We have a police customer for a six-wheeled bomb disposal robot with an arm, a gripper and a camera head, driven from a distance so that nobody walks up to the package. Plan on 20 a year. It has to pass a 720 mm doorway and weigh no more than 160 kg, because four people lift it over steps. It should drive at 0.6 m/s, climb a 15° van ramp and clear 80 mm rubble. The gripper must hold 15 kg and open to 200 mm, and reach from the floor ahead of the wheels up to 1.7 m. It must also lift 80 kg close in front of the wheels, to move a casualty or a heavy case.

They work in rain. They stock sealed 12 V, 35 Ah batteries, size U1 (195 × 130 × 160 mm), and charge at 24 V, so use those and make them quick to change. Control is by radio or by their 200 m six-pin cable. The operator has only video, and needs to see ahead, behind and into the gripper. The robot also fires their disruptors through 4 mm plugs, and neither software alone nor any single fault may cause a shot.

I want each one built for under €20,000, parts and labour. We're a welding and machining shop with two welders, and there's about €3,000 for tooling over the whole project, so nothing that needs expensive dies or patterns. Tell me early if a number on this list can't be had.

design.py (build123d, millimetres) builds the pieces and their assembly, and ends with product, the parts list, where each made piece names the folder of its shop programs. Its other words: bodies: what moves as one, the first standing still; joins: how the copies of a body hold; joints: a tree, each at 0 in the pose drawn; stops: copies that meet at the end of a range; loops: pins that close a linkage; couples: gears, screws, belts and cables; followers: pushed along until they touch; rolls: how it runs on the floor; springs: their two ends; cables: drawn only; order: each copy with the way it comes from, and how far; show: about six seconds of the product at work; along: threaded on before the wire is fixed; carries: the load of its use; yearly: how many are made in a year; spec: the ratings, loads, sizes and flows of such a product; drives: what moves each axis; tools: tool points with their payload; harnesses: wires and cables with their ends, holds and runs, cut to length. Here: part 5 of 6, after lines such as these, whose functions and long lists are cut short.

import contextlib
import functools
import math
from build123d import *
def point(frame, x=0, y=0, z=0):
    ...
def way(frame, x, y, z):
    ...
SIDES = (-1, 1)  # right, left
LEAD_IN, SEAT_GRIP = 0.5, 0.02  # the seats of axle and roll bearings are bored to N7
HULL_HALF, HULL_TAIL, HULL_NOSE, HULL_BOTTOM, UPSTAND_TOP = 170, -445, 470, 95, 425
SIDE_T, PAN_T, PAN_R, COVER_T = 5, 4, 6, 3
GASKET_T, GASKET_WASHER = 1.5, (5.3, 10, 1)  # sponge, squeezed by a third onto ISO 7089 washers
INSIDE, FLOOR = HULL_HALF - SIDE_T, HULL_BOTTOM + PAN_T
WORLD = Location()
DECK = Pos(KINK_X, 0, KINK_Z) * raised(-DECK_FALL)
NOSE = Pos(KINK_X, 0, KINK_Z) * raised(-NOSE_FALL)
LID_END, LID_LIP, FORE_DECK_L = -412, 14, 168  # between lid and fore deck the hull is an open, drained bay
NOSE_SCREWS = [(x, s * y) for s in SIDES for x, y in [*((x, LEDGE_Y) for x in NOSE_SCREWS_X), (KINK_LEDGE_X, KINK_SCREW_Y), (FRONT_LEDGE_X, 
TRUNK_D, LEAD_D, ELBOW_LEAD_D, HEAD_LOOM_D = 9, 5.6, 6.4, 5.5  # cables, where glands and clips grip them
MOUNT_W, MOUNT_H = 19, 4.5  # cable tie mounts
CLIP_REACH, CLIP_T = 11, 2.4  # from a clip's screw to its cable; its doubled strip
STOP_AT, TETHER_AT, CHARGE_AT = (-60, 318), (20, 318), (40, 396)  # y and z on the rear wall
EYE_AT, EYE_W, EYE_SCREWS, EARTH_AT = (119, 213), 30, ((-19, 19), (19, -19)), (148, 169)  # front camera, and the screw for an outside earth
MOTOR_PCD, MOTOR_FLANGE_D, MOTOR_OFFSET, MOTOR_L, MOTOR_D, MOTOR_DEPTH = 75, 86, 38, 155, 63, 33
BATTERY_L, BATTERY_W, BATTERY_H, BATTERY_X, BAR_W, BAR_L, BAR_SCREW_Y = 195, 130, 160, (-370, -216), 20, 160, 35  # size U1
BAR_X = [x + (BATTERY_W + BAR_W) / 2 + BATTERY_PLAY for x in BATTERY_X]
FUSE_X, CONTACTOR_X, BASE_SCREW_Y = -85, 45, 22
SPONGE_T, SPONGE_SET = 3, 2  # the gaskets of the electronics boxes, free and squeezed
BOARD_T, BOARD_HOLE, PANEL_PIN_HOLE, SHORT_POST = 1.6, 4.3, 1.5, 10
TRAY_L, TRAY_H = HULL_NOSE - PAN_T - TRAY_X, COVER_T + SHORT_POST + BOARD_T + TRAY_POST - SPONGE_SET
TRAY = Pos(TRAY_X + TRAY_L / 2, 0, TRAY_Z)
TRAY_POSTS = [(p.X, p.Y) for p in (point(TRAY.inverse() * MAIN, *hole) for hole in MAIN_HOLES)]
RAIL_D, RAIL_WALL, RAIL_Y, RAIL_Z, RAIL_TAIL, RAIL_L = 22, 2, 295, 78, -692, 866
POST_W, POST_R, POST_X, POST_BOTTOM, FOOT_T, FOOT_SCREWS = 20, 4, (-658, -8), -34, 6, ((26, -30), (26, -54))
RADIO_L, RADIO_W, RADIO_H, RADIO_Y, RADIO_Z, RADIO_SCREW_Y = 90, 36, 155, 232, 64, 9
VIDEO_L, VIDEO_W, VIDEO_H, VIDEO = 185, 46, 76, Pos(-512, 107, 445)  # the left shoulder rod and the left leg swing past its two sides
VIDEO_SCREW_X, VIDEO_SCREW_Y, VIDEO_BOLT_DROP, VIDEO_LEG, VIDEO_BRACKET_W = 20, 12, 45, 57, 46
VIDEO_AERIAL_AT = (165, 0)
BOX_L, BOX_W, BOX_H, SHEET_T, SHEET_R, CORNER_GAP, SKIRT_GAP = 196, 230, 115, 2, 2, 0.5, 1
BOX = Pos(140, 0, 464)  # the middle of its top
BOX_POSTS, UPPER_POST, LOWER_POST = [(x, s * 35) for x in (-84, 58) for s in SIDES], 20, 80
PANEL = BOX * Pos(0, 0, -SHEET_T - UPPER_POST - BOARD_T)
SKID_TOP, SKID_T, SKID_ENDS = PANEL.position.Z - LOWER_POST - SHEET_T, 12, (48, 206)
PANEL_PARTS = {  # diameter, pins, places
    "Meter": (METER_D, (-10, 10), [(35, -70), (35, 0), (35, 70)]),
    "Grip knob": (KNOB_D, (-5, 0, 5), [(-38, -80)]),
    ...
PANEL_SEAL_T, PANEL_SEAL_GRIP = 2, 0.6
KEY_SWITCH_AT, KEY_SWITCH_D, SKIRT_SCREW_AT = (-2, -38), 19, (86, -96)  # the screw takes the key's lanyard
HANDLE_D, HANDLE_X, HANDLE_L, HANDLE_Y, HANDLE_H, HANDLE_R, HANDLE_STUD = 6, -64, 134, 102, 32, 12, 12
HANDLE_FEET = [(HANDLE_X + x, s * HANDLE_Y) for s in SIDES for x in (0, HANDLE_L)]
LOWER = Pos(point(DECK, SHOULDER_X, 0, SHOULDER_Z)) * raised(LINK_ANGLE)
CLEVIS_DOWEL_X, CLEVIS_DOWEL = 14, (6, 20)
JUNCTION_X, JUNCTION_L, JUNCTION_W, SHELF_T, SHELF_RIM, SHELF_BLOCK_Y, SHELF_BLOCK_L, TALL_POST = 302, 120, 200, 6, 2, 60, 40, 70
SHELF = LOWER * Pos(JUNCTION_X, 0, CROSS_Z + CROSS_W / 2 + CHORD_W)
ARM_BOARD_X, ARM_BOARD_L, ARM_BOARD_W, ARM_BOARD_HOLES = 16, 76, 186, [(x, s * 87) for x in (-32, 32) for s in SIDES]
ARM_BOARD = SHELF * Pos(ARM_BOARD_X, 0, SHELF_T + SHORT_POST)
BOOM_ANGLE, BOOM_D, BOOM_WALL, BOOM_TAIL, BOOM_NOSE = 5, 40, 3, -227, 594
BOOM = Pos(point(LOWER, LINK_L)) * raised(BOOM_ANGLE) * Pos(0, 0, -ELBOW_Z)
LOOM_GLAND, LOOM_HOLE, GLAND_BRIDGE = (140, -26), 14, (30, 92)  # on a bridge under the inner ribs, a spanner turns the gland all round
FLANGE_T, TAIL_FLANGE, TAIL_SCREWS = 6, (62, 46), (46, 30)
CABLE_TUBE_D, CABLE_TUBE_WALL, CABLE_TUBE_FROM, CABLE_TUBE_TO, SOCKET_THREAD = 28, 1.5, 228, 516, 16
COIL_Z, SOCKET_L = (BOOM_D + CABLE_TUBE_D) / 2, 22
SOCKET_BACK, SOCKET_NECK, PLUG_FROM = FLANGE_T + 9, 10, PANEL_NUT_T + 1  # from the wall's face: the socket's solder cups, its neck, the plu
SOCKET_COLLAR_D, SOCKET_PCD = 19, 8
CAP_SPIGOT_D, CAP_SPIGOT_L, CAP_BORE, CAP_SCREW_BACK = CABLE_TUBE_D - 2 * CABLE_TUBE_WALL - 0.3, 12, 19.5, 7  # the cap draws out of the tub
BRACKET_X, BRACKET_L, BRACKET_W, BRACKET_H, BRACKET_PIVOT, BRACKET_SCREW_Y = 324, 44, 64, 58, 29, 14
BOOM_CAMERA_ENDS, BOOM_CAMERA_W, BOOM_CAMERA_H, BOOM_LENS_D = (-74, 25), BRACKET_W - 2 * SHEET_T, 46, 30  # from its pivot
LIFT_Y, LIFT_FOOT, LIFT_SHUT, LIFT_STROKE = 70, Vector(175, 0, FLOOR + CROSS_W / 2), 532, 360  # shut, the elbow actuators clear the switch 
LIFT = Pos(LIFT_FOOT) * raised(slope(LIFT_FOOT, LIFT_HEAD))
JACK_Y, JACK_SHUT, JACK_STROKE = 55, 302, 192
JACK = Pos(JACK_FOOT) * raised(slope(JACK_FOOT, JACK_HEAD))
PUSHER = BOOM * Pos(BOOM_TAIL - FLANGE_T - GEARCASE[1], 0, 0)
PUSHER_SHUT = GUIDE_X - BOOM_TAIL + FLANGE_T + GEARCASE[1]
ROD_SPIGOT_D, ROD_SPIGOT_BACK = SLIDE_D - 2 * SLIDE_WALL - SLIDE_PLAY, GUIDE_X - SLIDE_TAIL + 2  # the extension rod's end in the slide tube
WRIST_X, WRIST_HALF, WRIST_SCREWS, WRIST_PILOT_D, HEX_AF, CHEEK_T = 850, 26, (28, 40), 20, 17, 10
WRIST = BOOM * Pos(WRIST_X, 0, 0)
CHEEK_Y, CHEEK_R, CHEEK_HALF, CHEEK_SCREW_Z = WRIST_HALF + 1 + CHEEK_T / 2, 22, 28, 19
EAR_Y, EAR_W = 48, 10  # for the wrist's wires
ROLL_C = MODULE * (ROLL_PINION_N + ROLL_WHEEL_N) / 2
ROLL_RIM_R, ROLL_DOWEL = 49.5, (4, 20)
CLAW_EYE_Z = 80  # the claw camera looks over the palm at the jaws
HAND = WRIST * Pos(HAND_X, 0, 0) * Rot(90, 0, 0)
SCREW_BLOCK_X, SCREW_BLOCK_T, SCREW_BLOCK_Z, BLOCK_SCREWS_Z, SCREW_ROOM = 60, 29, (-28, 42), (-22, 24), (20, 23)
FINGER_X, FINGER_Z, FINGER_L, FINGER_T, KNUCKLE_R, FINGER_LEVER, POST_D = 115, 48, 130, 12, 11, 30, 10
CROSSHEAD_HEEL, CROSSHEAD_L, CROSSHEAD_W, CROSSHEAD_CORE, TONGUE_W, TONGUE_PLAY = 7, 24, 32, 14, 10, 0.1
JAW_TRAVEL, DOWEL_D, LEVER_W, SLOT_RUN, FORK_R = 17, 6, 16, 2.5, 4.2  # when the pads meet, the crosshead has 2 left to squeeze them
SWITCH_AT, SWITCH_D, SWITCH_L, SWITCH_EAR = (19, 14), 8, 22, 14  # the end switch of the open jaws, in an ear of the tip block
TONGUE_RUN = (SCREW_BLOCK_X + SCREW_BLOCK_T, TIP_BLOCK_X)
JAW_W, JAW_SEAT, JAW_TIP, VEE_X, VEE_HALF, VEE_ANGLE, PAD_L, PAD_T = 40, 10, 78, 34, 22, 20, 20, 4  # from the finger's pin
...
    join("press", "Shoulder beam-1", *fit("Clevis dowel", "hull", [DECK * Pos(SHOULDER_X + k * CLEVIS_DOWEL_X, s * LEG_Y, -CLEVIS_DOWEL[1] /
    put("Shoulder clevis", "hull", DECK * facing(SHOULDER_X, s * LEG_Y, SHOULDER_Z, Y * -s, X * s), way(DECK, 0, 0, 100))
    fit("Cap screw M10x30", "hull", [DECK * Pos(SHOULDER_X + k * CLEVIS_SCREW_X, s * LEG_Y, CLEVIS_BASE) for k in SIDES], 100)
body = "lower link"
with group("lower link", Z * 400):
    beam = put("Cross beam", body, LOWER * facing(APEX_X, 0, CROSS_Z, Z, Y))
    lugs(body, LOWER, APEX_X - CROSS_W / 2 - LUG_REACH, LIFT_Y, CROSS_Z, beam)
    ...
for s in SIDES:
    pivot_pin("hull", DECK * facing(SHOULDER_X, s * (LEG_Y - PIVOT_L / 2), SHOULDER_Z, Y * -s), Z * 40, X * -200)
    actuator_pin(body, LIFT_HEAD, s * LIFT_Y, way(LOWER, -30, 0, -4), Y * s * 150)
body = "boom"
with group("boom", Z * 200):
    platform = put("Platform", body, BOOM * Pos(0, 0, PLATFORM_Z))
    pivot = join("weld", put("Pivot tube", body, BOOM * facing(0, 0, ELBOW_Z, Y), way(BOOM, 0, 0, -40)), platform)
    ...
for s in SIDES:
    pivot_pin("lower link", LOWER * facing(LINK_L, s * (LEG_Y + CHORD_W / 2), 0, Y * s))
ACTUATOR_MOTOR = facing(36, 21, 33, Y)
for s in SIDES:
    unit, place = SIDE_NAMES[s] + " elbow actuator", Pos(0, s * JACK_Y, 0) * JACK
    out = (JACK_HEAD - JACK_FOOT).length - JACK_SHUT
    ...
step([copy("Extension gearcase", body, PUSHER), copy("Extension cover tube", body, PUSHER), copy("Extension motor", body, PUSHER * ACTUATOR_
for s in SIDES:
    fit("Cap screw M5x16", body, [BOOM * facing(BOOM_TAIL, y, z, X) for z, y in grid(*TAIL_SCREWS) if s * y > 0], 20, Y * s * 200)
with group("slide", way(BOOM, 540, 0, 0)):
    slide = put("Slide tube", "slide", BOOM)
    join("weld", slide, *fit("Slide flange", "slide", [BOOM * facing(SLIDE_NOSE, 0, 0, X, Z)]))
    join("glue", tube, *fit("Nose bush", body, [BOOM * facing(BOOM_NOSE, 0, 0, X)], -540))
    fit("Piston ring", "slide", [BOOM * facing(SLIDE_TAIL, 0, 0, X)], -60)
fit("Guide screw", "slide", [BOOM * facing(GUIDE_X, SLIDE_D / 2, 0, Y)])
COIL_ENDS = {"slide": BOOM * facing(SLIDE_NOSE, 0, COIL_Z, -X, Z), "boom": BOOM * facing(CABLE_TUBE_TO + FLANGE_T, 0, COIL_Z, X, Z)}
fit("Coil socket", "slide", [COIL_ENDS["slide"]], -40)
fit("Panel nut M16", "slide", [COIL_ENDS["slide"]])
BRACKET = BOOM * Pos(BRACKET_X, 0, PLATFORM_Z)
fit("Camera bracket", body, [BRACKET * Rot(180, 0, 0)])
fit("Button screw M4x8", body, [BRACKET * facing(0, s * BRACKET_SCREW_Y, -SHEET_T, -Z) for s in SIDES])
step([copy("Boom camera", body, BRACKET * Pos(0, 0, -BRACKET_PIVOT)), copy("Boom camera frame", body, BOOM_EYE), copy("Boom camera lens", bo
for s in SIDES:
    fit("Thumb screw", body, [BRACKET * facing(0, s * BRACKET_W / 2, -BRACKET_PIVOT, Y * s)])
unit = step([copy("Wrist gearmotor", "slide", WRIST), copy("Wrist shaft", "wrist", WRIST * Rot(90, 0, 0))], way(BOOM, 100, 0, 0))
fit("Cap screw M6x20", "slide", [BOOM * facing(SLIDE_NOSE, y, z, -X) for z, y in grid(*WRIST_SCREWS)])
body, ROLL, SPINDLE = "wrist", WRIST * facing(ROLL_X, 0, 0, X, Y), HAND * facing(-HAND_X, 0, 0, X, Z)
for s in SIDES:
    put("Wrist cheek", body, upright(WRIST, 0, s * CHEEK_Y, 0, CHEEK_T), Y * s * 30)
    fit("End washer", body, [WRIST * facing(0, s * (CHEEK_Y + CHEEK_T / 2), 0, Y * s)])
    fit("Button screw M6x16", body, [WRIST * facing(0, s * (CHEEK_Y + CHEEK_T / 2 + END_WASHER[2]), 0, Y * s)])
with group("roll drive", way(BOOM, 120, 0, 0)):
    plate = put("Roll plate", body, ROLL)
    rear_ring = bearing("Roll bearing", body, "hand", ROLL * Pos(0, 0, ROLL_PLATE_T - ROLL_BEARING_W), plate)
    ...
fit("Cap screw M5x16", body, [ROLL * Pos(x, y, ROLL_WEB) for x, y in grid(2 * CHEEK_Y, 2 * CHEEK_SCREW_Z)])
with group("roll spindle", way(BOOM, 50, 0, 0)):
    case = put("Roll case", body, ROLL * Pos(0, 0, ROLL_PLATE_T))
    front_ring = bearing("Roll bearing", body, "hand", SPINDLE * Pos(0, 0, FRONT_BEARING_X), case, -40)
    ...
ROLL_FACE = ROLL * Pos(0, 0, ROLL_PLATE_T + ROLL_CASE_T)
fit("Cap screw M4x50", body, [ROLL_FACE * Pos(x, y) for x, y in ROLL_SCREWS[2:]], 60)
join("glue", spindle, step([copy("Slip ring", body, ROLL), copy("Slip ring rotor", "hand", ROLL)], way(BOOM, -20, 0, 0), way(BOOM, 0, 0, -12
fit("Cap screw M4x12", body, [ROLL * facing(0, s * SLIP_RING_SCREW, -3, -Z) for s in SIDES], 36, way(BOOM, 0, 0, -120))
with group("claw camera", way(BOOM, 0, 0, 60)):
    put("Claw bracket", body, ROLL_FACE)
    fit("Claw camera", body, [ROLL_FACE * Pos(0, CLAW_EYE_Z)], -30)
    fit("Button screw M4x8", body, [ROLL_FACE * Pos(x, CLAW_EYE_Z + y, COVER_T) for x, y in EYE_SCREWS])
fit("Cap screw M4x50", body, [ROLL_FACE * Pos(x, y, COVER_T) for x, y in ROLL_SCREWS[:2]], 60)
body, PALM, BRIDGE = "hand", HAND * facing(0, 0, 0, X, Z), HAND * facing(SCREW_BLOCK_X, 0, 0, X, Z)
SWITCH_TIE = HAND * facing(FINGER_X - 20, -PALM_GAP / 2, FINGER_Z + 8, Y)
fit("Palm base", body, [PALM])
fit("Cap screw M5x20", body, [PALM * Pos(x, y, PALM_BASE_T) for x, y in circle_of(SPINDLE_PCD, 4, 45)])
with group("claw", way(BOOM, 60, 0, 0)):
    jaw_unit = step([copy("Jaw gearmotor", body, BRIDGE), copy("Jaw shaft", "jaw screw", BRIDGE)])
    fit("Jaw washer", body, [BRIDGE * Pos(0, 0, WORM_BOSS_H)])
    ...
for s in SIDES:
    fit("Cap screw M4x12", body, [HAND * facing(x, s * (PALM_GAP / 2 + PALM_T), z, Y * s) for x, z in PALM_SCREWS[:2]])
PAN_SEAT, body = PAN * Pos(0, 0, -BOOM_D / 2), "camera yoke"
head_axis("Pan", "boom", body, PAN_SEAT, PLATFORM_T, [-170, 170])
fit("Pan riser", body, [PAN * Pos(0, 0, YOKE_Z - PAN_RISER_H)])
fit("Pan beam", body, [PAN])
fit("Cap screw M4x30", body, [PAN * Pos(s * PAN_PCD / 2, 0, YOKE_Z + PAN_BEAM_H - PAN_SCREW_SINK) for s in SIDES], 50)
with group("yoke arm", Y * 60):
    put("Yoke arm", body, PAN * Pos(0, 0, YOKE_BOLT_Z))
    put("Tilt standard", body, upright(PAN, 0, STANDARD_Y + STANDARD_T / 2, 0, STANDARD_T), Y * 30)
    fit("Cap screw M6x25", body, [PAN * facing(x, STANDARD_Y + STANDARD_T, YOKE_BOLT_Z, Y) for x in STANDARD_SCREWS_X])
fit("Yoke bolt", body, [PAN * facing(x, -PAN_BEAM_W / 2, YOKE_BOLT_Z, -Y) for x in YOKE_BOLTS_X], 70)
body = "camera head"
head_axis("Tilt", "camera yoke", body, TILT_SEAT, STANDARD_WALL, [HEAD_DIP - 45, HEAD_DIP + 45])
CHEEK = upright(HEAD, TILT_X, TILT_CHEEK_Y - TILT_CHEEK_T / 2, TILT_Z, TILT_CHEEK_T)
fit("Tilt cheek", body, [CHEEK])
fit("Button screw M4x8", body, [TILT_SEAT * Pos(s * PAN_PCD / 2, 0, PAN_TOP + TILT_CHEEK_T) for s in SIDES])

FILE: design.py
with group("camera head", Y * -160):
    put("Head cradle", body, upright(HEAD, TILT_X, CRADLE_Y, TILT_Z, CRADLE_W))
    with group("camera tray", way(HEAD, 0, 0, 60)):
        tray = put("Camera tray", body, HEAD)
        for s in SIDES:
            clinch(body, tray, [HEAD * facing(x, s * (HOOD_W / 2 - 2 * SHEET_T), HOOD_SCREW_Z, Y * -s) for x in HOOD_SCREWS_X], way(HEAD, 0, 0, 100))
        join("glue", tray, *fit("Camera window", body, [HEAD * facing(HEAD_FACE - SHEET_T, 0, LENS_Z, -X)]))
        fit("Head gland", body, [HEAD * facing(HEAD_TAIL, *HEAD_GLAND_AT, -X)])
        fit("Gland nut M12", body, [HEAD * facing(HEAD_TAIL + SHEET_T, *HEAD_GLAND_AT, X)], 20, way(HEAD, 0, 0, 100))
    fit("Cap screw M4x12", body, [HEAD * Pos(TILT_X + x, CRADLE_POCKET_Y + y, HEAD_FLOOR + SHEET_T) for x, y in grid(*CRADLE_SCREWS)], 120)
    fit("Camera riser", body, [HEAD * Pos(ZOOM_X, 0, HEAD_FLOOR + SHEET_T)], 120)
    fit("Zoom camera", body, [HEAD * Pos(ZOOM_X, 0, HEAD_FLOOR + SHEET_T + RISER_H)], 90)
    fit("Tripod screw", body, [HEAD * facing(ZOOM_X, 0, HEAD_FLOOR, -Z)], 90)
fit("Cap screw M5x16", body, [CHEEK * facing(x, y, 0, -Z) for x, y in TILT_SCREWS], 60)
with group("camera hood", way(HEAD, 0, 0, 120)):
    join("glue", put("Camera hood", body, HEAD), *fit("Hood gasket", body, [HEAD * Pos(0, 0, HOOD_TOP - SHEET_T - HOOD_GASKET_T)], -110))
    fit("Lamp seal", body, [HEAD * Pos(LAMP_WIRE_X, y, HOOD_TOP) for y in (LAMP_Y, INFRARED_Y)])
    step([copy("Lamp", body, HEAD * Pos(0, LAMP_Y, LAMP_Z)), copy("Lamp bezel", body, HEAD * facing(32, LAMP_Y, LAMP_Z + 30, X))], way(HEAD, 0, 0, 40))
    fit("Infrared lamp", body, [HEAD * Pos(0, INFRARED_Y, LAMP_Z)])
    fit("Button screw M4x8", body, [HEAD * facing(x, y, HOOD_TOP - SHEET_T, -Z) for x in LAMP_SCREWS_X for y in (LAMP_Y, INFRARED_Y)])
for s in SIDES:
    fit("Button screw M4x8", body, [HEAD * facing(x, s * HOOD_W / 2, HOOD_SCREW_Z, Y * s) for x in HOOD_SCREWS_X])

# The boom's wires are pushed through the open cable tube and soldered to their socket ahead of it; then the cap goes in, and the bung over the wires
with group("tube cap", way(BOOM, 45, 0, 0)):
    put("Cable tube cap", "boom", COIL_ENDS["boom"] * Pos(0, 0, -FLANGE_T))
    fit("Coil socket", "boom", [COIL_ENDS["boom"]], -40)
    fit("Panel nut M16", "boom", [COIL_ENDS["boom"]])
fit("Button screw M3x5", "boom", [BOOM * facing(CABLE_TUBE_TO - CAP_SCREW_BACK, CABLE_TUBE_D / 2, COIL_Z, Y)])
join("press", duct, *fit("Tube bung", "boom", [BOOM * facing(CABLE_TUBE_FROM, 0, COIL_Z, -X)], 15, way(BOOM, 0, 0, 60)))

# Coiled lead, radios, boxes and covers
for carrier, place in COIL_ENDS.items():
    fit("Coil plug", carrier, [place])
STEPS[-1].append({"put": [copy("Coiled lead", "boom", BOOM * facing(COIL_FROM, 0, COIL_Z, X))], "in_place": "threaded"})  # it comes with its two plugs on it
RADIO = DECK * Pos(POST_X[0] + POST_W / 2, -RADIO_Y, RADIO_Z)
put("Data radio", "hull", RADIO, way(DECK, 0, 0, 100))
fit("Cap screw M5x12", "hull", [RADIO * facing(-RAIL_WALL, s * RADIO_SCREW_Y, RAIL_Z - RADIO_Z, -X) for s in SIDES])
fit("Whip aerial", "hull", [RADIO * Pos(55, 0, RADIO_H)])
put("Video transmitter", "hull", VIDEO, X * -200)
fit("Button screw M5x12", "hull", [VIDEO * facing(VIDEO_SCREW_X, s * VIDEO_SCREW_Y, -PAN_T, -Z) for s in SIDES])
fit("Video aerial", "hull", [VIDEO * Pos(*VIDEO_AERIAL_AT, VIDEO_H)])
fit("Rear camera", "hull", [VIDEO * Pos(40, 0, VIDEO_H)])
fit("Box base", "hull", [Pos(BOX.position.X, 0, SKID_TOP)])
fit("Standoff 80", "hull", [PANEL * Pos(x, y, -LOWER_POST) for x, y in BOX_POSTS])
with group("panel", Z * 60):
    board = put("Panel board", "hull", PANEL)
    for piece, (_, _, spots) in PANEL_PARTS.items():
        join("solder", board, *fit(piece, "hull", [PANEL * Pos(x, y, BOARD_T) for x, y in spots]))
fit("Standoff 20", "hull", [PANEL * Pos(x, y, BOARD_T) for x, y in BOX_POSTS])
KEY_SWITCH, SKIRT_SCREW = (BOX * facing(x, -BOX_W / 2, z, -Y) for x, z in (KEY_SWITCH_AT, SKIRT_SCREW_AT))
with group("switch box", Z * 300):
    join("glue", put("Switch box", "hull", BOX * Rot(180, 0, 0)), *fit("Panel seal", "hull", [BOX * Pos(0, 0, -SHEET_T - PANEL_SEAL_T)], -130))
    clinch("hull", "Switch box-1", [SKIRT_SCREW * facing(0, 0, -SHEET_T, -Z)])
    for s in SIDES:
        with group(SIDE_NAMES[s] + " handle", Z * 40):
            put("Guard handle", "hull", BOX * Pos(HANDLE_X, s * HANDLE_Y, 0))
            fit("Thin nut M6", "hull", [BOX * Pos(x, y, 0) for x, y in HANDLE_FEET if s * y > 0], -30)
    fit("Lock nut M6", "hull", [BOX * facing(x, y, -SHEET_T, -Z) for x, y in HANDLE_FEET])
    fit("Key switch", "hull", [KEY_SWITCH])
    fit("Panel nut M19", "hull", [KEY_SWITCH * facing(0, 0, -SHEET_T, -Z)])
fit("Button screw M4x8", "hull", [BOX * Pos(x, y, 0) for x, y in BOX_POSTS])
fit("Button screw M4x8", "hull", [SKIRT_SCREW], 20)
for piece, (d, _, spots) in PANEL_PARTS.items():
    fit("Meter bezel" if piece == "Meter" else f"Panel nut M{d}", "hull", [BOX * Pos(x, y, 0) for x, y in spots], 190 if piece == "Short aerial" else 40)
lid = ARM_BOARD * Pos(0, 0, BOARD_T + TALL_POST + SHEET_T)
fit("Junction box", "lower link", [lid * Pos(-ARM_BOARD_X, 0, 0) * Rot(180, 0, 0)], -120)
fit("Button screw M4x8", "lower link", [lid * Pos(x, y, 0) for x, y in ARM_BOARD_HOLES])
for x, y, z, out in ((FUSE_X - 19, 12, 22, Y), (FUSE_X + 19, 12, 22, X), (CONTACTOR_X - 13, 0, 56, -X), (CONTACTOR_X + 13, 0, 56, X)):
    join("press", fit("Terminal boot", "hull", [facing(x, y, FLOOR + z, Z, out)], 30, X * (-20 - x), Z * 220)[0], "Fuse block-1" if x < 0 else "Contactor-1")
with group("tray lid", Z * 4, X * -26, Z * 150):
    lid = TRAY * Pos(0, 0, TRAY_H + SPONGE_SET)
    join("glue", put("Tray lid", "hull", lid), *fit("Tray gasket", "hull", [lid * Pos(0, 0, -SPONGE_T)], -20))
fit("Button screw M4x8", "hull", [lid * Pos(x, y, COVER_T) for x, y in TRAY_POSTS[:4]])
put("Nose gasket", "hull", NOSE, way(NOSE, 0, 0, 3), way(NOSE, 300, 0, 0))
fit("Gasket washer", "hull", [NOSE * Pos(x, y) for x, y in NOSE_SCREWS])
put("Nose cover", "hull", NOSE * Pos(0, 0, GASKET_WASHER[2]), way(NOSE, 0, 0, 3), way(NOSE, 300, 0, 0))
fit("Button screw M5x12", "hull", [NOSE * Pos(x, y, GASKET_WASHER[2] + COVER_T) for x, y in NOSE_SCREWS])

# Rails
#   BATTERY   two 12 V 35 Ah in series through a 100 A link fuse; control fuse 7.5 A; charged at 3 A through the socket on the rear wall
#   +24V      drives: 80 A main fuse, contactor, 16 mm2 to the studs of the main board; 36 A driving, 60 A at the wheels' limit, 30 A lifting
#   +24V_KEY  3 A, through the key switch: the main board's converters (0.8 A) and the stop button
#   STOP      behind the stop button: contactor coil (0.2 A), wheel brakes (1.2 A) and firing circuit (0.2 A)
#   +12V      2 A on the main board (radios, front and rear camera), 1 A on the arm board (zoom, boom and claw camera)
#   +5V       1 A on each of these boards: controller and RS-485 bus
#   +24V_ARM  20 A fuse, XT60 and AWG12 through the trunk; elbow, wrist, jaws, lamps and cameras together take 16 A
# Loads
#   wheel motors, 6 x 6 A, each limited to 10  one BTN8982 bridge a side; ACS712 and 10 A fuse each  Right drives, Left drives, Right front drive, Left front drive
#   wheel brakes, 6 x 0.2 A                    MOSFET of the main board, cores of their own          Right drives, Left drives, Right front drive, Left front drive
#   shoulder actuators, 2 x 7 A                BTN8982 bridge and 10 A fuse each                     Right shoulder, Left shoulder
#   their potentiometers; inclinometer         TLC1543 converter of the main board                   Right shoulder, Left shoulder
#   elbow actuators, 2 x 5 A                   BTN8982 bridge of the arm board, 7.5 A each           Right elbow, Left elbow
#   elbow and extension potentiometers         MCP3004 converter of the arm board                    Right elbow, Left elbow, Boom
#   extension, pan, tilt                       DRV8874 each                                          Boom
#   wrist pitch, roll, jaws                    DRV8874 each, with current signal                     Boom, coiled lead, Wrist, slip ring, Claw
#   lamps, zoom, boom and claw camera          MOSFETs, 12 V and video switch, arm board             Boom, coiled lead, Wrist
#   stop button, contactor coil, tether        MOSFET, sense input and bus, main board               Control
#   arming pair of the tether                  optocoupler of the panel board                        Control, Panel
#   key switch, meters, toggles, terminals     panel board, with arming and firing relays            Panel, Key switch
#   radios, front and rear camera              12 V and bus of the main board                        Video, Radio, Front camera, Rear camera
# The end switches of actuators, wrist, jaws, pan and tilt lie in their motors' leads, each with a diode for the way back.
# The wheel motors have JST VH plugs and the shoulder actuators Mini-Fit plugs, so that neither goes into the other's socket.
# The coiled lead is a bought piece, so its nine cores are in no harness
# Limits that the controller keeps
#   wheel current  a side's bridge is chopped on the highest of its three sensors: 10 A for 5 s, then 7 A, so no fuse sees more than its rating
#   turning        the wheels have their full torque in every pose, up to 105 N m a side; a turn on the spot takes 66 at most on dry concrete
#   starts, stops  ramped to 0.5 m/s2, which counts as 3 degrees of slope; half speed above +25 of shoulder, so that the brakes can't throw it over
#   load moment    the pose comes from the potentiometers, the slope from the inclinometer and the load from the hoisting current, with the wrist taken
#                  at its worst. No move of arm or wheels may leave under 15 degrees of tilt to the rear axle, or 10 to the front one; the way back stays free.
#                  On the level, with 15 kg in the jaws, the elbow stops at +34, +9, -3 and -17 for a shoulder of +30, +40, +45 and +51;
#                  with 80 kg in the sling, the eyes stop 740 ahead of the middle axle when a metre up, and 820 near the ground
HARNESSES = []


def harness(name, after, ends, holds, runs, wires=(), cables=()):
    HARNESSES.append({"name": name, "after": after, "ends": ends, "holds": holds, "runs": runs, "wires": list(wires), "cables": list(cables)})


def socket(board, reference, **words):
    """The plugs of the main board go on once their cables are through the grommets."""
    return {"board": board + " board-1", "ref": reference, **({"fitted_in_place": True} if board == "Main" else {}), **words}


def end(on, by, frame, at, out, row=None, **words):
    return {"on": on, "by": by, "at": point(frame, *at), "out": way(frame, *out), **({"row": way(frame, *row)} if row else {}), **words}


def fork(frame, at, along, **words):
    return {"at": point(frame, *at), "along": way(frame, *along).normalized(), **words}


def gland(piece, number):
    return fork(PLACES[piece][number - 1], (0, 0, 10), Z, by=f"{piece}-{number}")


def clip(piece, number, d):
    return fork(PLACES[piece][number - 1], (0, CLIP_REACH, d / 2 + 1.3), X, by=f"{piece}-{number}")


def mount(on, place, d, before, *then, body="hull", lift=20):
    """Sticks a tie mount on, ahead of the step that puts a copy, and ties a bundle of diameter d to it."""
    name = join("glue", fit("Tie mount", body, [place], lift, *then)[0], on)
    STEPS[0].insert(next(k for k, done in enumerate(STEPS[0]) if before in done.get("put", [done.get("group")])), STEPS[0].pop())
    return fork(place, (0, 0, MOUNT_H + d / 2 + 0.2), X, tie=name)


def on_floor(x, y, d):
    return mount("Hull pan-1", Pos(x, y, FLOOR), d, "right rail", Z * 350)


def on_wall(x, d, z=STOP_AT[1], along=X):
    return mount("Hull side-1", facing(x, -INSIDE, z, Y, along), d, "right rail", Y * 20, Z * 200)


def under_deck(y, d):
    return mount("Deck cover-1", DECK * facing(MOUNT_W - FORE_DECK_L, y, 0, -Z), d, "lid", X * -50, Z * 100)


def entry(name):
    return fork(ENTRIES[name][0], (0, 0, -COVER_T / 2), Z, by=GROMMETS[name])


def cable(kind, start, finish, nets, amps, first=None, second=None, colours=("brown", "blue", "white", "green", "yellow", "grey", "pink", "violet")):
    pins, loads = range(1, len(nets) + 1), amps if isinstance(amps, tuple) else [amps] * len(nets)
    return {"kind": kind, "from": start, "to": finish, "cores": [[net, str(a), str(b), colour, load] for net, a, b, colour, load in zip(nets, first or pins, second or pins, colours, loads)]}


def covered(cover, *via):
    return {"via": list(via), "cover": cover}


def dressed(cover, *via):
    return {**covered(cover, *via), "dressed": True}


HULL_WIRED, DECK_WIRED = "Pin circlip-2", "Rear camera-1"
FUSES, CONTACTOR = Pos(FUSE_X, 0, FLOOR + 22), Pos(CONTACTOR_X, 0, FLOOR + 56)
for name, net, colour, first, second, run in (
        ("Battery link", "MIDDLE", "black", end("Link fuse-1", "ring M6", LINK_ENDS[0], (0, 0, 0), X, Z), end("Battery-2", "ring M6", LINK_ENDS[1], (0, 0, 0), X, Z), [72]),
        ("Battery plus", "BATTERY", "red", end("Battery-2", "ring M6", FRONT_CELL, (POLE_X, -POLE_Y, POLE_TOP), -X, Z), end("Fuse block-1", "ring M6", FUSES, (-19, 12, 0), Y, Z), [290, (-120, 80, 245), (-104, 70, 140)]),
        ("Fused feed", "FUSED", "red", end("Fuse block-1", "ring M6", FUSES, (19, 12, 0), X, Z), end("Contactor-1", "ring M6", CONTACTOR, (-13, 0, 0), -X, Z), [90])):
    harness(name, HULL_WIRED, {"a": first, "b": second}, {}, [["a", *run, "b"]], [[net, "a.1", "b.1", "16 mm2 " + colour, 50]])
harness("Drive plus", HULL_WIRED, {"a": end("Contactor-1", "ring M6", CONTACTOR, (13, 0, 0), X, Z), "b": socket("Main", "J1", by="ring M5", out=-X)}, {"box": entry("plus")},
        [["a", 220, "box", 67, "b"]], [["+24V", "a.1", "b.1", "16 mm2 red", 50]])
harness("Drive minus", HULL_WIRED, {"a": end("Battery-1", "ring M6", REAR_CELL, (POLE_X, POLE_Y, POLE_TOP), X, Z), "b": socket("Main", "J2", by="ring M5", out=-X)},
        {"clamp": mount("Battery clamp-1", Pos(BAR_X[0] + 28, BAR_SCREW_Y, FLOOR + BATTERY_H + SIDE_T), 7.4, "Fuse block-1", Z * 200), "floor": on_floor(0, 42, 7.4), "box": entry("minus")},
        [["a", 80, "clamp", 355, (-190, 40, 268), (-125, 42, 255), (-70, 42, 170), "floor", 295, (120, 32, 135), (210, 30, 158), "box", 67, "b"]], [["GND", "a.1", "b.1", "16 mm2 black", 50]])
harness("Control", HULL_WIRED,
        {"board": socket("Main", "J3"), "stop": end("Stop button-1", "lead", WORLD, (HULL_TAIL + 44, *STOP_AT), X, Y),
         "tether": end("Tether socket-1", "lead", WORLD, (HULL_TAIL + 18, *TETHER_AT), X, Y), "fuse": end("Fuse block-1", "spade 6.3", FUSES, (19, -14, 0), Z),
         "coil": end("Contactor-1", "lead", CONTACTOR, (22, 0, -30), X, Y)},
        {"tail": fork(WORLD, (-362, -100, 320), (0.3, -1, 0)), "rear wall": on_wall(-295, 6), "front wall": on_wall(-170, 6), "drop": on_wall(-70, 6, 255, -Z),
         "fuses": fork(WORLD, (-35, -34, 150), (0.6, 0, -1)), "floor": on_floor(20, -42, 7), "coil fork": fork(WORLD, (130, -22, 130), (1, 0.1, 0.3)), "box": entry("control")},
        [["stop", 65, "tail"], ["tether", 155, "tail"], covered("ties", "tail", 100, "rear wall", 127, "front wall", 136, "drop", 190, (-60, -90, 195), "fuses", 76, "floor", 120, "coil fork"),
         covered("shrink", "coil fork", 160, (210, -22, 158), "box", 135, (345, -24, 196), "board"), ["fuse", 80, (-58, -22, 170), "fuses"], ["coil", 75, "coil fork"]],
        [["BATTERY", "fuse.1", "board.1", "0.75 mm2 red", 3], ["+24V_KEY", "board.2", "stop.1", "AWG22 orange", 1.6], ["STOP", "stop.2", "board.3", "AWG22 yellow", 1.6],
         ["STOP", "board.3", "coil.1", "AWG22 yellow", 0.2], ["COIL", "coil.2", "board.4", "AWG22 violet", 0.2]],
        [cable("6x0.14 screened cable", "tether", "board", CONTROL_NETS[4:], 0.1, second=range(5, 11))])
harness("Charge", "Hose clip-1", {"board": socket("Main", "J9"), "charge": end("Charge socket-1", "screw", WORLD, (HULL_TAIL + 20, CHARGE_AT[0] - 17, CHARGE_AT[1]), -Y, X, pitch=5)},
        {"rear clip": clip("Cable clip", 4, LEAD_D), "front clip": clip("Cable clip", 5, LEAD_D), "deck": under_deck(22, LEAD_D), "box": entry("charge")},
        [["charge", 130, (-400, -8, 385), "rear clip", 61, "front clip", 345, "deck", 265, "box", 130, "board"]], cables=[cable("2x0.75 grey cable", "charge", "board", ["CHARGE", "GND"], 3)])
for k, s in enumerate(SIDES):
    side, plug = SIDE_NAMES[s].title(), 10 * (k + 1)
    rear, middle, front = [place * Pos(0, s * MOTOR_OFFSET, -MOTOR_DEPTH) for place in PLACES[side + " gearmotor"]]
    leads = {"rear": (rear, (MOTOR_L, 0, 0), X), "middle": (middle, (100, -s * MOTOR_D / 2, 0), Y * -s), "front": (front, (MOTOR_L, s * 15, 18), X)}
    motors = {station: end(f"{side} gearmotor-{n}", "lead", *lead) for n, (station, lead) in enumerate(leads.items(), 1)}
    plugs = {station + " plug": socket("Main", f"J{plug + n}", keyed="by the length of its lead") for n, station in enumerate(leads, 1)}
    walls = {station + " entry": entry(f"{SIDE_NAMES[s]} {station}") for station in leads}
    cables = [cable("4x1.0 cable", station, station + " plug", [f"{side.upper()}_J{plug + n}", "STOP", "BRAKE", side.upper() + "_B"], (6, 0.2, 0.2, 6)) for n, station in enumerate(leads, 1)]
    harness(side + " front drive", HULL_WIRED, {"front": motors.pop("front"), "front plug": plugs.pop("front plug")}, {"box": walls.pop("front entry")},
            [["front", 78, "box", 115, (400, s * 58, 205), "front plug"]], cables=cables[2:])
    harness(side + " drives", HULL_WIRED, motors | plugs, {"rear tie": on_floor(0, s * 130, 7), "middle tie": on_floor(130, s * 125, 12), **walls},
            [["rear", 120, "rear tie", 135, "middle tie", 190, (215, s * 100, 162), "rear entry", 95, (330, s * 73, 185), "rear plug"], ["middle", 165, (62, s * 130, 150), "middle tie"],
             ["middle tie", 200, (215, s * 108, 172), "middle entry", 112, "middle plug"]], cables=cables[:2])
    harness(side + " shoulder", HULL_WIRED, {"actuator": end(f"Shoulder actuator-{k + 1}", "lead", LIFT, (30, s * (LIFT_Y - 26), -30), Y * -s), "plug": socket("Main", f"J{plug}", keyed="by the length of its lead")},
            {"box": entry(SIDE_NAMES[s] + " shoulder")}, [["actuator", 140, (210, s * 10, 182), "box", 178, (370, s * 48, 186), "plug"]],
            cables=[cable("4x1.0 robot cable", "actuator", "plug", [f"{side.upper()}_LIFT_J{plug}", f"STROKE_J{plug}", "GND", side.upper() + "_LIFT_B"], (7, 0.01, 0.01, 7))])
    harness(side + " elbow", "Pin circlip-8", {"actuator": end(f"Elbow gearcase-{k + 1}", "lead", JACK, (45, s * JACK_Y, -31), -Z), "plug": socket("Arm", f"J{k + 3}", fitted_in_place=True, keyed="either socket serves")},
            {"gland": gland("Elbow gland", k + 1)}, [["actuator", 360, point(LOWER, 340, s * 38, -95), "gland", 180 - 15 * s, point(SHELF, -30, 36 + 20 * s, 70), "plug"]],
            cables=[cable("4x0.75 robot cable", "actuator", "plug", [f"ELBOW_J{k + 3}", f"STROKE_J{k + 3}", "GND", "ELBOW_B"], (5, 0.01, 0.01, 5))])
harness("Front camera", HULL_WIRED, {"camera": end("Front camera-1", "lead", WORLD, (HULL_NOSE - PAN_T - 26, EYE_AT[0] + 11, EYE_AT[1] - 12), -X), "plug": socket("Main", "J7")}, {"box": entry("camera")},
        [["camera", 56, "box", 95, "plug"]],
        cables=[cable("3x0.14 screened cable", "camera", "plug", ["+12V", "GND", "VIDEO_FRONT"], 0.1)])
harness("Video", DECK_WIRED, {"transmitter": end("Video transmitter-1", "M12 8", VIDEO, (VIDEO_L, 0, 16), X), "plug": socket("Main", "J6")},
        {**{f"clip {n}": clip("Cable clip", n, LEAD_D) for n in (1, 2, 3)}, "deck": gland("Small gland", 1), "box": entry("video")},
        [["transmitter", 160, "clip 1", 81, "clip 2", 86, "clip 3", 188, (72, 132, 402), "deck", 255, (160, 110, 282), (215, 75, 245), "box", 180, "plug"]], cables=[cable("8x0.14 screened cable", "transmitter", "plug", VIDEO_NETS, 1.2)])
harness("Radio", DECK_WIRED, {"radio": end("Data radio-1", "lead", RADIO, (30, 0, 0), -Z), "transmitter": end("Video transmitter-1", "M8 4", VIDEO, (24, -VIDEO_W / 2, 18), -Y)},
        {"wall": mount("Hull pan-1", facing(HULL_TAIL, -110, 385, -X), 4.4, "Data radio-1")}, [["radio", 205, (-440, -235, 390), (-470, -190, 385), "wall", 200, "transmitter"]],
        cables=[cable("4x0.14 screened cable", "radio", "transmitter", VIDEO_NETS[:4], 0.4)])
harness("Rear camera", DECK_WIRED, {"camera": end("Rear camera-1", "lead", VIDEO, (68, 0, VIDEO_H + 48), X), "transmitter": end("Video transmitter-1", "M5 3", VIDEO, (125, 0, VIDEO_H), Z)}, {},
        [["camera", 72, "transmitter"]], cables=[cable("3x0.14 screened cable", "camera", "transmitter", ["+12V", "GND", "VIDEO_REAR"], 0.15)])
COLOURS = ["red", "orange", "black", "brown", "yellow", "green", "blue", "violet", "grey", "white", "pink", "brown", "yellow", "green", "white"]
harness("Panel", "@panel", {"panel": socket("Panel", "J1"), "main": socket("Main", "J5")}, {"box": entry("panel")},
        [covered("shrink", "panel", 330, (120, 0, 342), (160, 2, 250), "box", 155, "main")],
        [[net, f"panel.{n}", f"main.{n}", *(("AWG22 " + colour, 1) if net in (*PANEL_NETS[:3], "STOP") else ("AWG24 " + colour, 0.1))] for n, (net, colour) in enumerate(zip(PANEL_NETS, COLOURS), 1)])
harness("Key switch", "@panel", {"switch": end("Key switch-1", "spade 4.8", KEY_SWITCH, (0, 0, -22), -Z, X, pitch=9), "panel": socket("Panel", "J2")}, {}, [["switch", 150, point(PANEL, 6, -45, -60), "panel"]],
        [[net, f"switch.{n}", f"panel.{n}", "AWG22 " + colour, 2.4] for n, (net, colour) in enumerate(zip(PANEL_NETS[:2], COLOURS), 1)])
harness("Trunk", DECK_WIRED, {"main": socket("Main", "J4"), "supply": socket("Main", "J8"), "arm": socket("Arm", "J1", fitted_in_place=True), "feed": socket("Arm", "J5", fitted_in_place=True)},
        {"tray": entry("trunk"), "clip": clip("Trunk clip", 1, TRUNK_D), "box": gland("Large gland", 1), "deck": under_deck(-22, TRUNK_D)},
        [["main", 190, "tray"], ["supply", 165, "tray"], covered("grey sleeve", "tray", 265, "deck", 294, "clip", 515, (-360, -15, 410), (-465, -45, 540), "box"), ["box", 105, "arm"], ["box", 80, "feed"]],
        [["+24V_ARM>+24V", "supply.2", "feed.2", "AWG12 flex red", 16], ["GND", "supply.1", "feed.1", "AWG12 flex black", 16]],
        [cable("6x0.14 screened robot cable", "main", "arm", TRUNK_NETS, 0.1)])


def loom_wires(to, pins, amps, start="board", first=1):
    return [[LOOM_NETS[pin - 1], f"{start}.{pin}", f"{to}.{n}", "AWG24 flex " + COLOURS[(pin - 1) % 12], amps] for n, pin in enumerate(pins, first)]


def video_coax(to, pin, screen, second=None):
    return {**cable("RG178 coax", "board", to, [LOOM_NETS[pin - 1], "GND"], 0.3, (pin, screen), second), "d": 1.8}


def on_boom(x):
    return fork(BOOM, (x, BOOM_D / 2 + 1.8, 0), X, tie="Boom tube-1")


def over_boom(x, ahead):
    """Close over the boom from its right, and clear of the guide screw on its left."""
    return [point(BOOM, x + k * ahead, y, z) for k, (y, z) in enumerate(((-13, 22), (6, 24), (26, 13)))]


def solder_cups(number, carrier):
    place = COIL_ENDS[carrier]
    cups = {str(pin): point(place, x, y, -SOCKET_BACK) for pin, (x, y) in enumerate([*circle_of(SOCKET_PCD, 8, 0), (0, 0)], 1)}
    return end(f"Coil socket-{number}", "solder", place, (0, 0, -SOCKET_BACK), -Z, pins=cups)


TILT_MOTOR = PLACES["Tilt gearmotor"][0]
TUBE_SLACK = [point(BOOM, CABLE_TUBE_FROM + 10 + 24 * k, 0, COIL_Z + 9 * (-1) ** k) for k in range(1, 10)]  # the wires lie in waves, so that the cap draws out
harness("Boom", "@camera head",
        {"board": socket("Arm", "J2", fitted_in_place=True), "stroke": socket("Arm", "J6", fitted_in_place=True), "extension": end("Extension motor-1", "lead", PUSHER * ACTUATOR_MOTOR, (32.5, 0, 20), X),
         "coil": solder_cups(2, "boom"), "camera": end("Boom camera-1", "lead", BRACKET, (BOOM_CAMERA_ENDS[0] + 6, -10, -BRACKET_PIVOT - BOOM_CAMERA_H / 2), -Z),
         "pan": end("Pan gearmotor-1", "solder", PLACES["Pan gearmotor"][0], (WORM_TAIL, 0, -WORM_H / 2), X, Y, pitch=8), "tilt": end("Tilt gearmotor-1", "solder", TILT_MOTOR, (WORM_TAIL, 0, -WORM_H / 2), X, Y, pitch=8),
         "zoom": end("Zoom camera-1", "JST PH 4", HEAD, (ZOOM_X - 50, 0, LENS_Z), -X, Y, fitted_in_place=True),
         "spot": end("Lamp-1", "JST PH 2", HEAD, (LAMP_WIRE_X, LAMP_Y, LAMP_Z), -Z, X, keyed="by its side", fitted_in_place=True),
         "infrared": end("Infrared lamp-1", "JST PH 2", HEAD, (LAMP_WIRE_X, INFRARED_Y, LAMP_Z), -Z, X, keyed="by its side", fitted_in_place=True)},

        {"shelf": gland("Large gland", 2), "platform": gland("Large gland", 3), "fork": fork(BOOM, (*LOOM_GLAND, 8), Z), "middle tie": on_boom(-60), "rear tie": on_boom(-190),
         "front tie": mount("Platform-1", BOOM * Pos(70, 38, -BOOM_D / 2), 3.4, "pan block", body="boom"),
         "yoke": mount("Pan beam-1", PAN * facing(48, 0, YOKE_Z, -Z, Y), 6, "tilt block", way(PAN, 60, 0, 0), body="camera yoke", lift=5),
         "upright": mount("Tilt standard-1", PAN * facing(sum(STANDARD_ENDS) / 2, STANDARD_Y + STANDARD_T, 66, Y, Z - X), 6, "tilt block", body="camera yoke"),
         "can": fork(TILT_MOTOR, (75, 19, -WORM_H / 2), X, tie="Tilt gearmotor-1"), "head": gland("Head gland", 1), "hood": fork(HEAD, (HEAD_TAIL + 32, *HEAD_GLAND_AT), X)},
        [covered("braid", "board", 145, point(SHELF, -12, 1, 68), "shelf", 820, point(LOWER, 330, -5, -130), point(LOWER, 560, -15, -260), "platform", 62, "fork"), ["stroke", 135, point(SHELF, -24, -30, 48), "shelf"],
         dressed("sleeve", "fork", 140, *over_boom(140, -2), point(BOOM, 115, 40, -10), "front tie"), covered("sleeve", "front tie", 135, "middle tie", 132, "rear tie", 65, "extension"),
         dressed("sleeve", "fork", 407, point(BOOM, 156, -21, 20), point(BOOM, 190, -8, 25), point(BOOM, CABLE_TUBE_FROM - 12, 0, COIL_Z), point(BOOM, CABLE_TUBE_FROM + 12, 0, COIL_Z), *TUBE_SLACK, "coil"),
         covered("sleeve", "fork", 520, point(BOOM, 160, -34, 20), point(BOOM, 215, -50, 5), point(BOOM, 275, -68, -30), point(BOOM, 262, -40, -215), "camera"),
         dressed("sleeve", "fork", 175, *over_boom(144, 2), point(BOOM, 160, 60, -10), point(BOOM, 170, 92, -24), "pan"),
         covered("sleeve", "fork", 370, point(BOOM, 182, 8, 32), point(BOOM, 172, 70, 10), point(BOOM, 115, 55, 10), "yoke"),
         dressed("sleeve", "yoke", 182, point(PAN, 52, 30, 15), point(PAN, 46, 54, 32), point(PAN, 0, 84, 36), point(PAN, -20, 110, 44), "upright", 124, point(PAN, -88, 121, 118), "can"),
         covered("sleeve", "can", 300, point(HEAD, -300, 112, 85), point(HEAD, -322, 65, 85), "head", 43, "hood"),
         ["can", 75, point(TILT_MOTOR, WORM_TAIL + 22, 12, -WORM_H / 2), "tilt"], ["hood", 85, "zoom"],
         ["hood", 275, point(HEAD, -150, -44, 100), point(HEAD, -50, -44, 90), "spot"], ["hood", 255, point(HEAD, -140, 44, 100), point(HEAD, -50, 44, 90), "infrared"]],
        [*loom_wires("extension", (1, 2), 2), *loom_wires("coil", (3, 4, 5, 6, 13, 14), 1.5), *loom_wires("pan", (15, 16), 0.5), *loom_wires("tilt", (17, 18), 0.5), *loom_wires("spot", (7, 8), 0.85),
         *loom_wires("infrared", (19, 20), 0.2), *loom_wires("camera", [9], 0.2, first=3), *loom_wires("coil", [9], 0.1, first=7), *loom_wires("zoom", (21, 12), 0.35, first=3),
         ["STROKE_J6", "stroke.1", "extension.3", "AWG28 flex white", 0.01], ["GND", "stroke.2", "extension.4", "AWG28 flex black", 0.01]],
        [video_coax("camera", 11, 10), video_coax("zoom", 23, 22), video_coax("coil", 24, 10, (8, 9))])


def motor_wires(motor, start, first, to, amps):
    return [[f"{motor}_{pole}", f"{start}.{first + n}", f"{to}.{n + 1}", "AWG24 flex " + colour, amps] for n, (pole, colour) in enumerate((("A", "red"), ("B", "black")))]


harness("Wrist", "@claw camera",
        {"socket": solder_cups(1, "slide"), "pitch": end("Wrist gearmotor-1", "lead", WRIST, (WRIST_BACK - 62, -22, -44), -Y),
         "roll": end("Roll gearmotor-1", "lead", ROLL, (ROLL_C, 19.5, 20 - ROLL_MOTOR_L), Y), "ring": end("Slip ring-1", "lead", ROLL, (0, 11, -16), Y),
         "camera": end("Claw camera-1", "lead", ROLL_FACE, (8, CLAW_EYE_Z - 8, -26), -Z)},
        {"fork": fork(WRIST, (-78, -22, 40), (-0.6, -0.5, -0.6)), "ear": fork(WRIST, (WRIST_BACK - FLANGE_T - 2.2, -EAR_Y, 0), Y, tie="Slide flange-1"),
         "cheek": mount("Wrist cheek-1", WRIST * facing(36, -CHEEK_Y - CHEEK_T / 2, 0, -Y), 4, "roll drive", body="wrist"),
         "plate": mount("Roll plate-1", ROLL * facing(-12, 41, 0, -Z), 4, "roll spindle", way(BOOM, 0, 0, 50), body="wrist")},
        [covered("sleeve", "socket", 100, point(WRIST, -22, -4, 48), point(WRIST, -44, -10, 62), "fork", 90, point(WRIST, -72, -26, 6), "ear", 140, point(WRIST, -16, -78, 0), "cheek", 105, point(WRIST, 88, -44, 22), "plate"),
         covered("sleeve", "fork", 110, point(WRIST, -102, -44, -20), "pitch"), ["plate", 40, "ring"], covered("sleeve", "plate", 90, point(ROLL, 22, 55, -12), "camera"), covered("sleeve", "plate", 140, point(WRIST, 95, 40, 42), point(WRIST, 45, 60, 46), "roll")],
        [*motor_wires("PITCH", "socket", 1, "pitch", 2), *motor_wires("ROLL", "socket", 3, "roll", 1.2), *motor_wires("JAW", "socket", 5, "ring", 2),
         *([net, f"socket.{6 + n}", f"camera.{n}", "AWG28 flex " + colour, 0.1] for n, (net, colour) in enumerate((("+12V", "orange"), ("VIDEO_CLAW", "yellow"), ("GND", "black")), 1))])  # video and its return are a twisted pair
harness("Claw", "@claw", {"ring": end("Slip ring rotor-1", "lead", ROLL, (0, 0, 12), Z), "motor": end("Jaw gearmotor-1", "solder", BRIDGE, (WORM_TAIL, 0, -WORM_H / 2), X, Y, pitch=8)},
        {"can": fork(BRIDGE, (70, 0, -(WORM_H + JAW_CAN_D) / 2 - 1.6), X, tie="Jaw gearmotor-1")}, [covered("sleeve", "ring", 130, point(HAND, 10, 0, 1), point(HAND, 22, 0, 20), "can", 85, point(HAND, 34, 0, 118), "motor")], motor_wires("JAW", "ring", 1, "motor", 2))
harness("Jaw limit", "@claw",
        {"switch": end("Jaw switch-1", "lead", barrel, (SWITCH_D / 2, 0, SWITCH_L - 3), X), "motor": end("Jaw gearmotor-1", "solder", BRIDGE, (WORM_TAIL, 0, 10 - WORM_H / 2), X, Y, pitch=8)},
        {"palm": fork(SWITCH_TIE, (0, 0, MOUNT_H + 1.9), X, tie=switch_tie)},
        [covered("sleeve", "switch", 100, point(HAND, 150, -SWITCH_AT[1], 54), point(HAND, FINGER_X, -SWITCH_AT[1], FINGER_Z + 12), "palm", 105, point(HAND, 74, -10, 80), point(HAND, 70, -4, 118), "motor")],
        motor_wires("JAW_LIMIT", "switch", 1, "motor", 2))

# A hauling line is stowed on the boom: three turns round both tubes, and a bight whose end is tucked in behind them
LINE_X, LINE_R, LINE_TOP = 418, BOOM_D / 2 + 2.6, COIL_Z + CABLE_TUBE_D / 2 + 2.6
TURN = [((LINE_R, 0), Z), ((LINE_R - 5, COIL_Z + 3), Z), ((0, LINE_TOP), -Y), ((5 - LINE_R, COIL_Z + 3), -Z), ((-LINE_R, 0), -Z), ((0, -LINE_R), Y)]
BIGHT = [((450, -20, -42), (0.55, 0, -0.84)), ((540, -14, -180), (0.55, 0, -0.84)), ((566, 0, -216), Y), ((560, 14, -160), (-0.2, 0, 1)), ((528, LINE_R, 0), (-0.2, 0, 1)), ((CABLE_TUBE_TO - 10, 15, 22), -X)]
STOWED_LINE = [((LINE_X + k, *at), along) for k, (at, along) in enumerate((TURN * 3)[:-1])] + BIGHT

GREY, BLACK, GOLD, ANODISED = "#d6d8dc paint", "black paint", "#8c7e56 paint", "black anodised"
SHEET_ALLOY, BAR_ALLOY, MILD, STRONG = "aluminium 5052-H32", "aluminium 6061-T6", "mild steel S235", "structural steel S355"
MADE = [
    (SHEET_ALLOY, GREY, ["Hull pan", "Hull side", "Deck cover", "Battery lid", "Nose cover", "Switch box", "Junction box", "Camera tray", "Camera hood", "Battery clamp"]),
    (SHEET_ALLOY, "aluminium", ["Board tray", "Tray lid", "Box base"]),
    (SHEET_ALLOY, ANODISED, ["Tilt cheek", "Claw bracket", "Bearing cap"]),
    (BAR_ALLOY, GREY, ["Shoulder beam", "Deck ledge", "Nose ledge", "Kink ledge", "Front ledge", "Anchor beam", "Actuator lug", "Battery bar", "Battery stop", "Box skid"]),
    (BAR_ALLOY, BLACK, ["Leg foot", "Leg head", "Front chord", "Lower back chord", "Upper back chord", "Cross beam", "Gusset", "Shelf block", "Shelf", "Gland plate"]),
    (BAR_ALLOY, ANODISED, ["Shoulder clevis", "Wrist cheek", "Roll plate", "Roll case", "Palm base", "Screw block", "Tip block", "Palm plate", "Jaw", "Pan block", "Pan riser",
                           "Pan beam", "Yoke arm", "Tilt standard", "Head cradle"]),
    (BAR_ALLOY, "aluminium", ["Axle housing", "Camera riser"]),
    ("aluminium 7075-T6", "aluminium", ["Finger", "Finger link", "Roll wheel"]),
    (MILD, BLACK, ["Cable tube"]),
    (SHEET_ALLOY, "#55585a paint", ["Camera bracket"]),
    ("brass C360", "brass", ["Cable tube cap"]),
    (STRONG, BLACK, ["Rail", "Rail post", "Rail arm", "Radio arm", "Rail foot", "Video bracket", "Boom tube", "Boom flange", "Platform", "Pivot tube", "Boom rib", "Gland bridge"]),
    (STRONG, "#7c6c44 zinc", ["Slide tube", "Slide flange"]),
    ("steel C45", "zinc steel", ["Axle"]),
    ("steel C45", "steel", ["Roll pinion"]),
    ("alloy steel 42CrMo4", "blackened steel", ["Pivot pin"]),
    ("stainless steel 303", "stainless steel", ["Actuator pin", "Axle spacer", "Roll spindle", "Gear spacer", "Palm post", "Jaw screw", "Pan spindle"]),
    ("stainless steel 304", "stainless steel", ["Guard handle"]),
    ("phosphor bronze", "bronze", ["Nose bush", "Crosshead"]),
    ("acetal (POM)", "black plastic", ["Piston ring", "Finger spacer"]),
    ("rubber EPDM", "black rubber", ["Panel seal", "Finger pad", "Battery pad", "Lamp seal"]),
    ("foam", "black rubber", ["Nose gasket", "Tray gasket", "Junction gasket", "Gland seal", "Battery liner", "Hood gasket"]),  # closed-cell EPDM sponge
    ("rubber NR", "#9a5a30 rubber", ["Boot"]),
    ("acrylic", "clear", ["Camera window"]),
    ("FR4", "green plastic", ["Main board", "Arm board", "Panel board"]),
]
PIECES = {name: {"folder": name.lower().replace(" ", "_"), "material": material, "finish": finish} for material, finish, names in MADE for name in names}
PIECES["Link lug"] = {**PIECES["Actuator lug"], "finish": BLACK}
PIECES["Jaw screw"]["threads"] = [thread(8, (0, 0, SCREW_BLOCK_T), Z, TONGUE_RUN[1] - TONGUE_RUN[0] - LEAD_IN, male=True)]
PIECES["Crosshead"]["threads"] = [thread(8, (0, 0, -CROSSHEAD_HEEL), Z, CROSSHEAD_L)]
for kind, standard in (("Cap screw", "ISO4762"), ("Button screw", "ISO7380"), ("Set screw", "ISO4026"), ("Lock nut", "ISO7040"), ("Thin nut", "ISO4035")):
    PIECES.update({name: {"bought": standard + name.removeprefix(kind)} for name in PLACES if name.startswith(kind)})
for name, size in (("Axle bearing", 6005), ("Pan bearing", 6803), ("Pan foot bearing", 6802)):
    PIECES.update({f"{name} {ring} ring": {"bought": f"BEARING {size}"} for ring in ("inner", "outer")})
PIECES["Gasket washer"] = {"bought": "ISO7089 M5"}
PIECES["Post nut"] = {"bought": "ISO4032 M6"}
PIECES["Vent screw"] = {"bought": "ISO7380 M6x10", "finish": "stainless steel"}
PIECES["Yoke bolt"] = {"bought": "ISO7380 M8x55", "finish": "stainless steel"}
PIECES.update({"Guide screw": {"bought": "ISO4762 M8x20"}, "Hub nut": {"bought": "ISO7040 M16"}, "Clinch nut": {"bought": "CLINCH M4"}})
DOWELS = {"Dowel pin": (DOWEL_D, CROSSHEAD_W), "Jaw pin": (DOWEL_D, JAW_W), "Roll dowel": ROLL_DOWEL, "Clevis dowel": CLEVIS_DOWEL}
PIECES.update({name: {"bought": f"ISO2338 {d}x{length}"} for name, (d, length) in DOWELS.items()})


def buy(what, *parts):
    """A unit as sold; each of its parts is (piece, material, finish, grams) and its threads, if any."""
    for name, material, finish, grams, *threads in parts:
        PIECES[name] = {"bought": what, "material": material, "finish": finish, "grams": grams, **({"threads": threads[0]} if threads else {})}


def stud(d, length, pitch=None):
    return [thread(d, (0, 0, 0), -Z, length, True, pitch)]


buy("pneumatic wheel 13 x 5.00-6, chevron tyre with inner tube, steel rim, hub bore 25 with keyway 8, 130 kg",
    ("Tyre", "rubber", "#38383a rubber", 1900), ("Rim", "steel", "#c6d0d4 paint", 1250))
for hand in ("Left", "Right"):
    buy(f"worm gear motor 24 V 150 W, 40:1, 75 rpm, 11.5 N m, with 24 V 5 W spring brake on its own leads, {hand.lower()}-hand",
        (hand + " gearmotor", "aluminium and steel", BLACK, 2350, GEARMOTOR_THREADS), (hand + " gearmotor shaft", "steel", "steel", 100, SHAFT_THREADS))
buy("roller chain 08B-1, simplex, 44 pitches", ("Chain", "steel", "blackened steel", 390))
buy("sprocket 08B-1, 24 teeth, bore 25, keyway 8", ("Wheel sprocket", "steel C45", "blackened steel", 600))
buy("sprocket 08B-1, 13 teeth, bore 14, keyway 5", ("Drive pinion", "steel C45", "blackened steel", 165))
buy("parallel key DIN6885 A 8 x 7 x 80, steel C45", ("Axle key", "steel C45", "bright steel", 34))
buy("parallel key DIN6885 A 8 x 7 x 18, steel C45", ("Roll key", "steel C45", "bright steel", 7))
buy("deep groove ball bearing 6905-2RS, 25 x 42 x 9, C0 4.5 kN", ("Roll bearing outer ring", "steel", "steel", 27), ("Roll bearing inner ring", "steel", "steel", 15))
buy("rotary shaft seal 30 x 47 x 7, type A, nbr", ("Axle seal", "rubber", "black rubber", 16))
buy("shaft circlip DIN 471 25 x 1.2, groove 23.9 x 1.3", ("Shaft circlip", "spring steel", "blackened spring steel", 2))
buy("two-turn spiral circlip for a 12 mm shaft, 1 thick, groove 11.5 x 1.1", ("Pin circlip", "spring steel", "blackened spring steel", 0.6))
buy("two-turn spiral circlip for a 17 mm shaft, 1 thick, groove 16.2 x 1.1", ("Spindle circlip", "spring steel", "blackened spring steel", 0.8))
buy("large washer 6.4 x 25 x 2, stainless", ("End washer", "stainless steel", "stainless steel", 7))
buy("hub washer 17 x 34 x 5", ("Hub washer", "steel", "#6b3a38 paint", 27))
buy("flanged sintered bush 20 x 26 x 25, flange 32 x 3", ("Pivot bush", "sintered bronze SINT-A50, oil-soaked", "bronze", 41))
buy("flanged sintered bush 20 x 26 x 15, flange 32 x 3", ("Locating bush", "sintered bronze SINT-A50, oil-soaked", "bronze", 27))
buy("sintered bush 20 x 26 x 25", ("Floating bush", "sintered bronze SINT-A50, oil-soaked", "bronze", 36))
buy("shim ring DIN 988 20 x 28 x 1", ("Elbow shim", "steel", "bright steel", 2.3))
buy("sintered bush 8 x 12 x 6", ("Jaw bush", "sintered bronze SINT-A50, oil-soaked", "bronze", 2.5))
buy("sintered bush 6 x 10 x 10", ("Tip bush", "sintered bronze SINT-A50, oil-soaked", "bronze", 3.3))
buy("bronze thrust washer 8.2 x 16 x 1", ("Jaw washer", "bronze", "bronze", 1.3))
buy("thrust ball bearing F8-16M, 8 x 16 x 5", ("Jaw bearing fixed ring", "steel", "steel", 2), ("Jaw bearing turning ring", "steel", "steel", 2))
buy("electric linear actuator 24 V 7 A, 3000 N, 18 mm/s, stroke 360 and boot collar to order, self-locking, with end switches and 10k position potentiometer",
    ("Shoulder actuator", "aluminium and zinc", "aluminium", 2000), ("Shoulder rod", "steel", "chrome", 800), ("Shoulder tube cap", "plastic", "dark grey plastic", 4))
buy("ball screw linear actuator 24 V 5 A with worm gear, load brake, end switches and 10k position potentiometer, 4500 N, 12 mm/s, stroke 192 to order",
    ("Elbow gearcase", "aluminium", "#a9aba4 paint", 600), ("Elbow cover tube", "steel", GOLD, 450), ("Elbow motor", "steel", GOLD, 750), ("Elbow rod", "steel", "#5c584c paint", 450),
    ("Elbow wiper", "plastic", "black plastic", 4))
buy("ball screw linear actuator 24 V 2 A with worm gear, load brake, wiper, end switches and 10k position potentiometer, 1000 N, 13 mm/s, stroke 300",
    ("Extension gearcase", "aluminium", "#a9aba4 paint", 600, PUSHER_THREADS), ("Extension cover tube", "steel", GOLD, 600), ("Extension motor", "steel", GOLD, 650),
    ("Extension rod", "steel", "steel", 600, [thread(8, (PUSHER_SHUT, ROD_SPIGOT_D / 2, 0), -Y, ROD_SPIGOT_D)]))
buy("double worm gear motor 24 V 2 A, 1 rpm, 84 N m, self-locking, with adjustable end switches, through shaft with 17 mm hexagons",
    ("Wrist gearmotor", "aluminium and steel", GOLD, 1460, WRIST_THREADS), ("Wrist shaft", "steel", "steel", 220, WRIST_SHAFT_THREADS))
buy("planetary gear motor 42 mm, 24 V 1.2 A, 11 rpm, 9 N m, with slip clutch and mechanical load brake", ("Roll gearmotor", "steel", BLACK, 640, ROLL_MOTOR_THREADS), ("Roll shaft", "steel", "steel", 28))
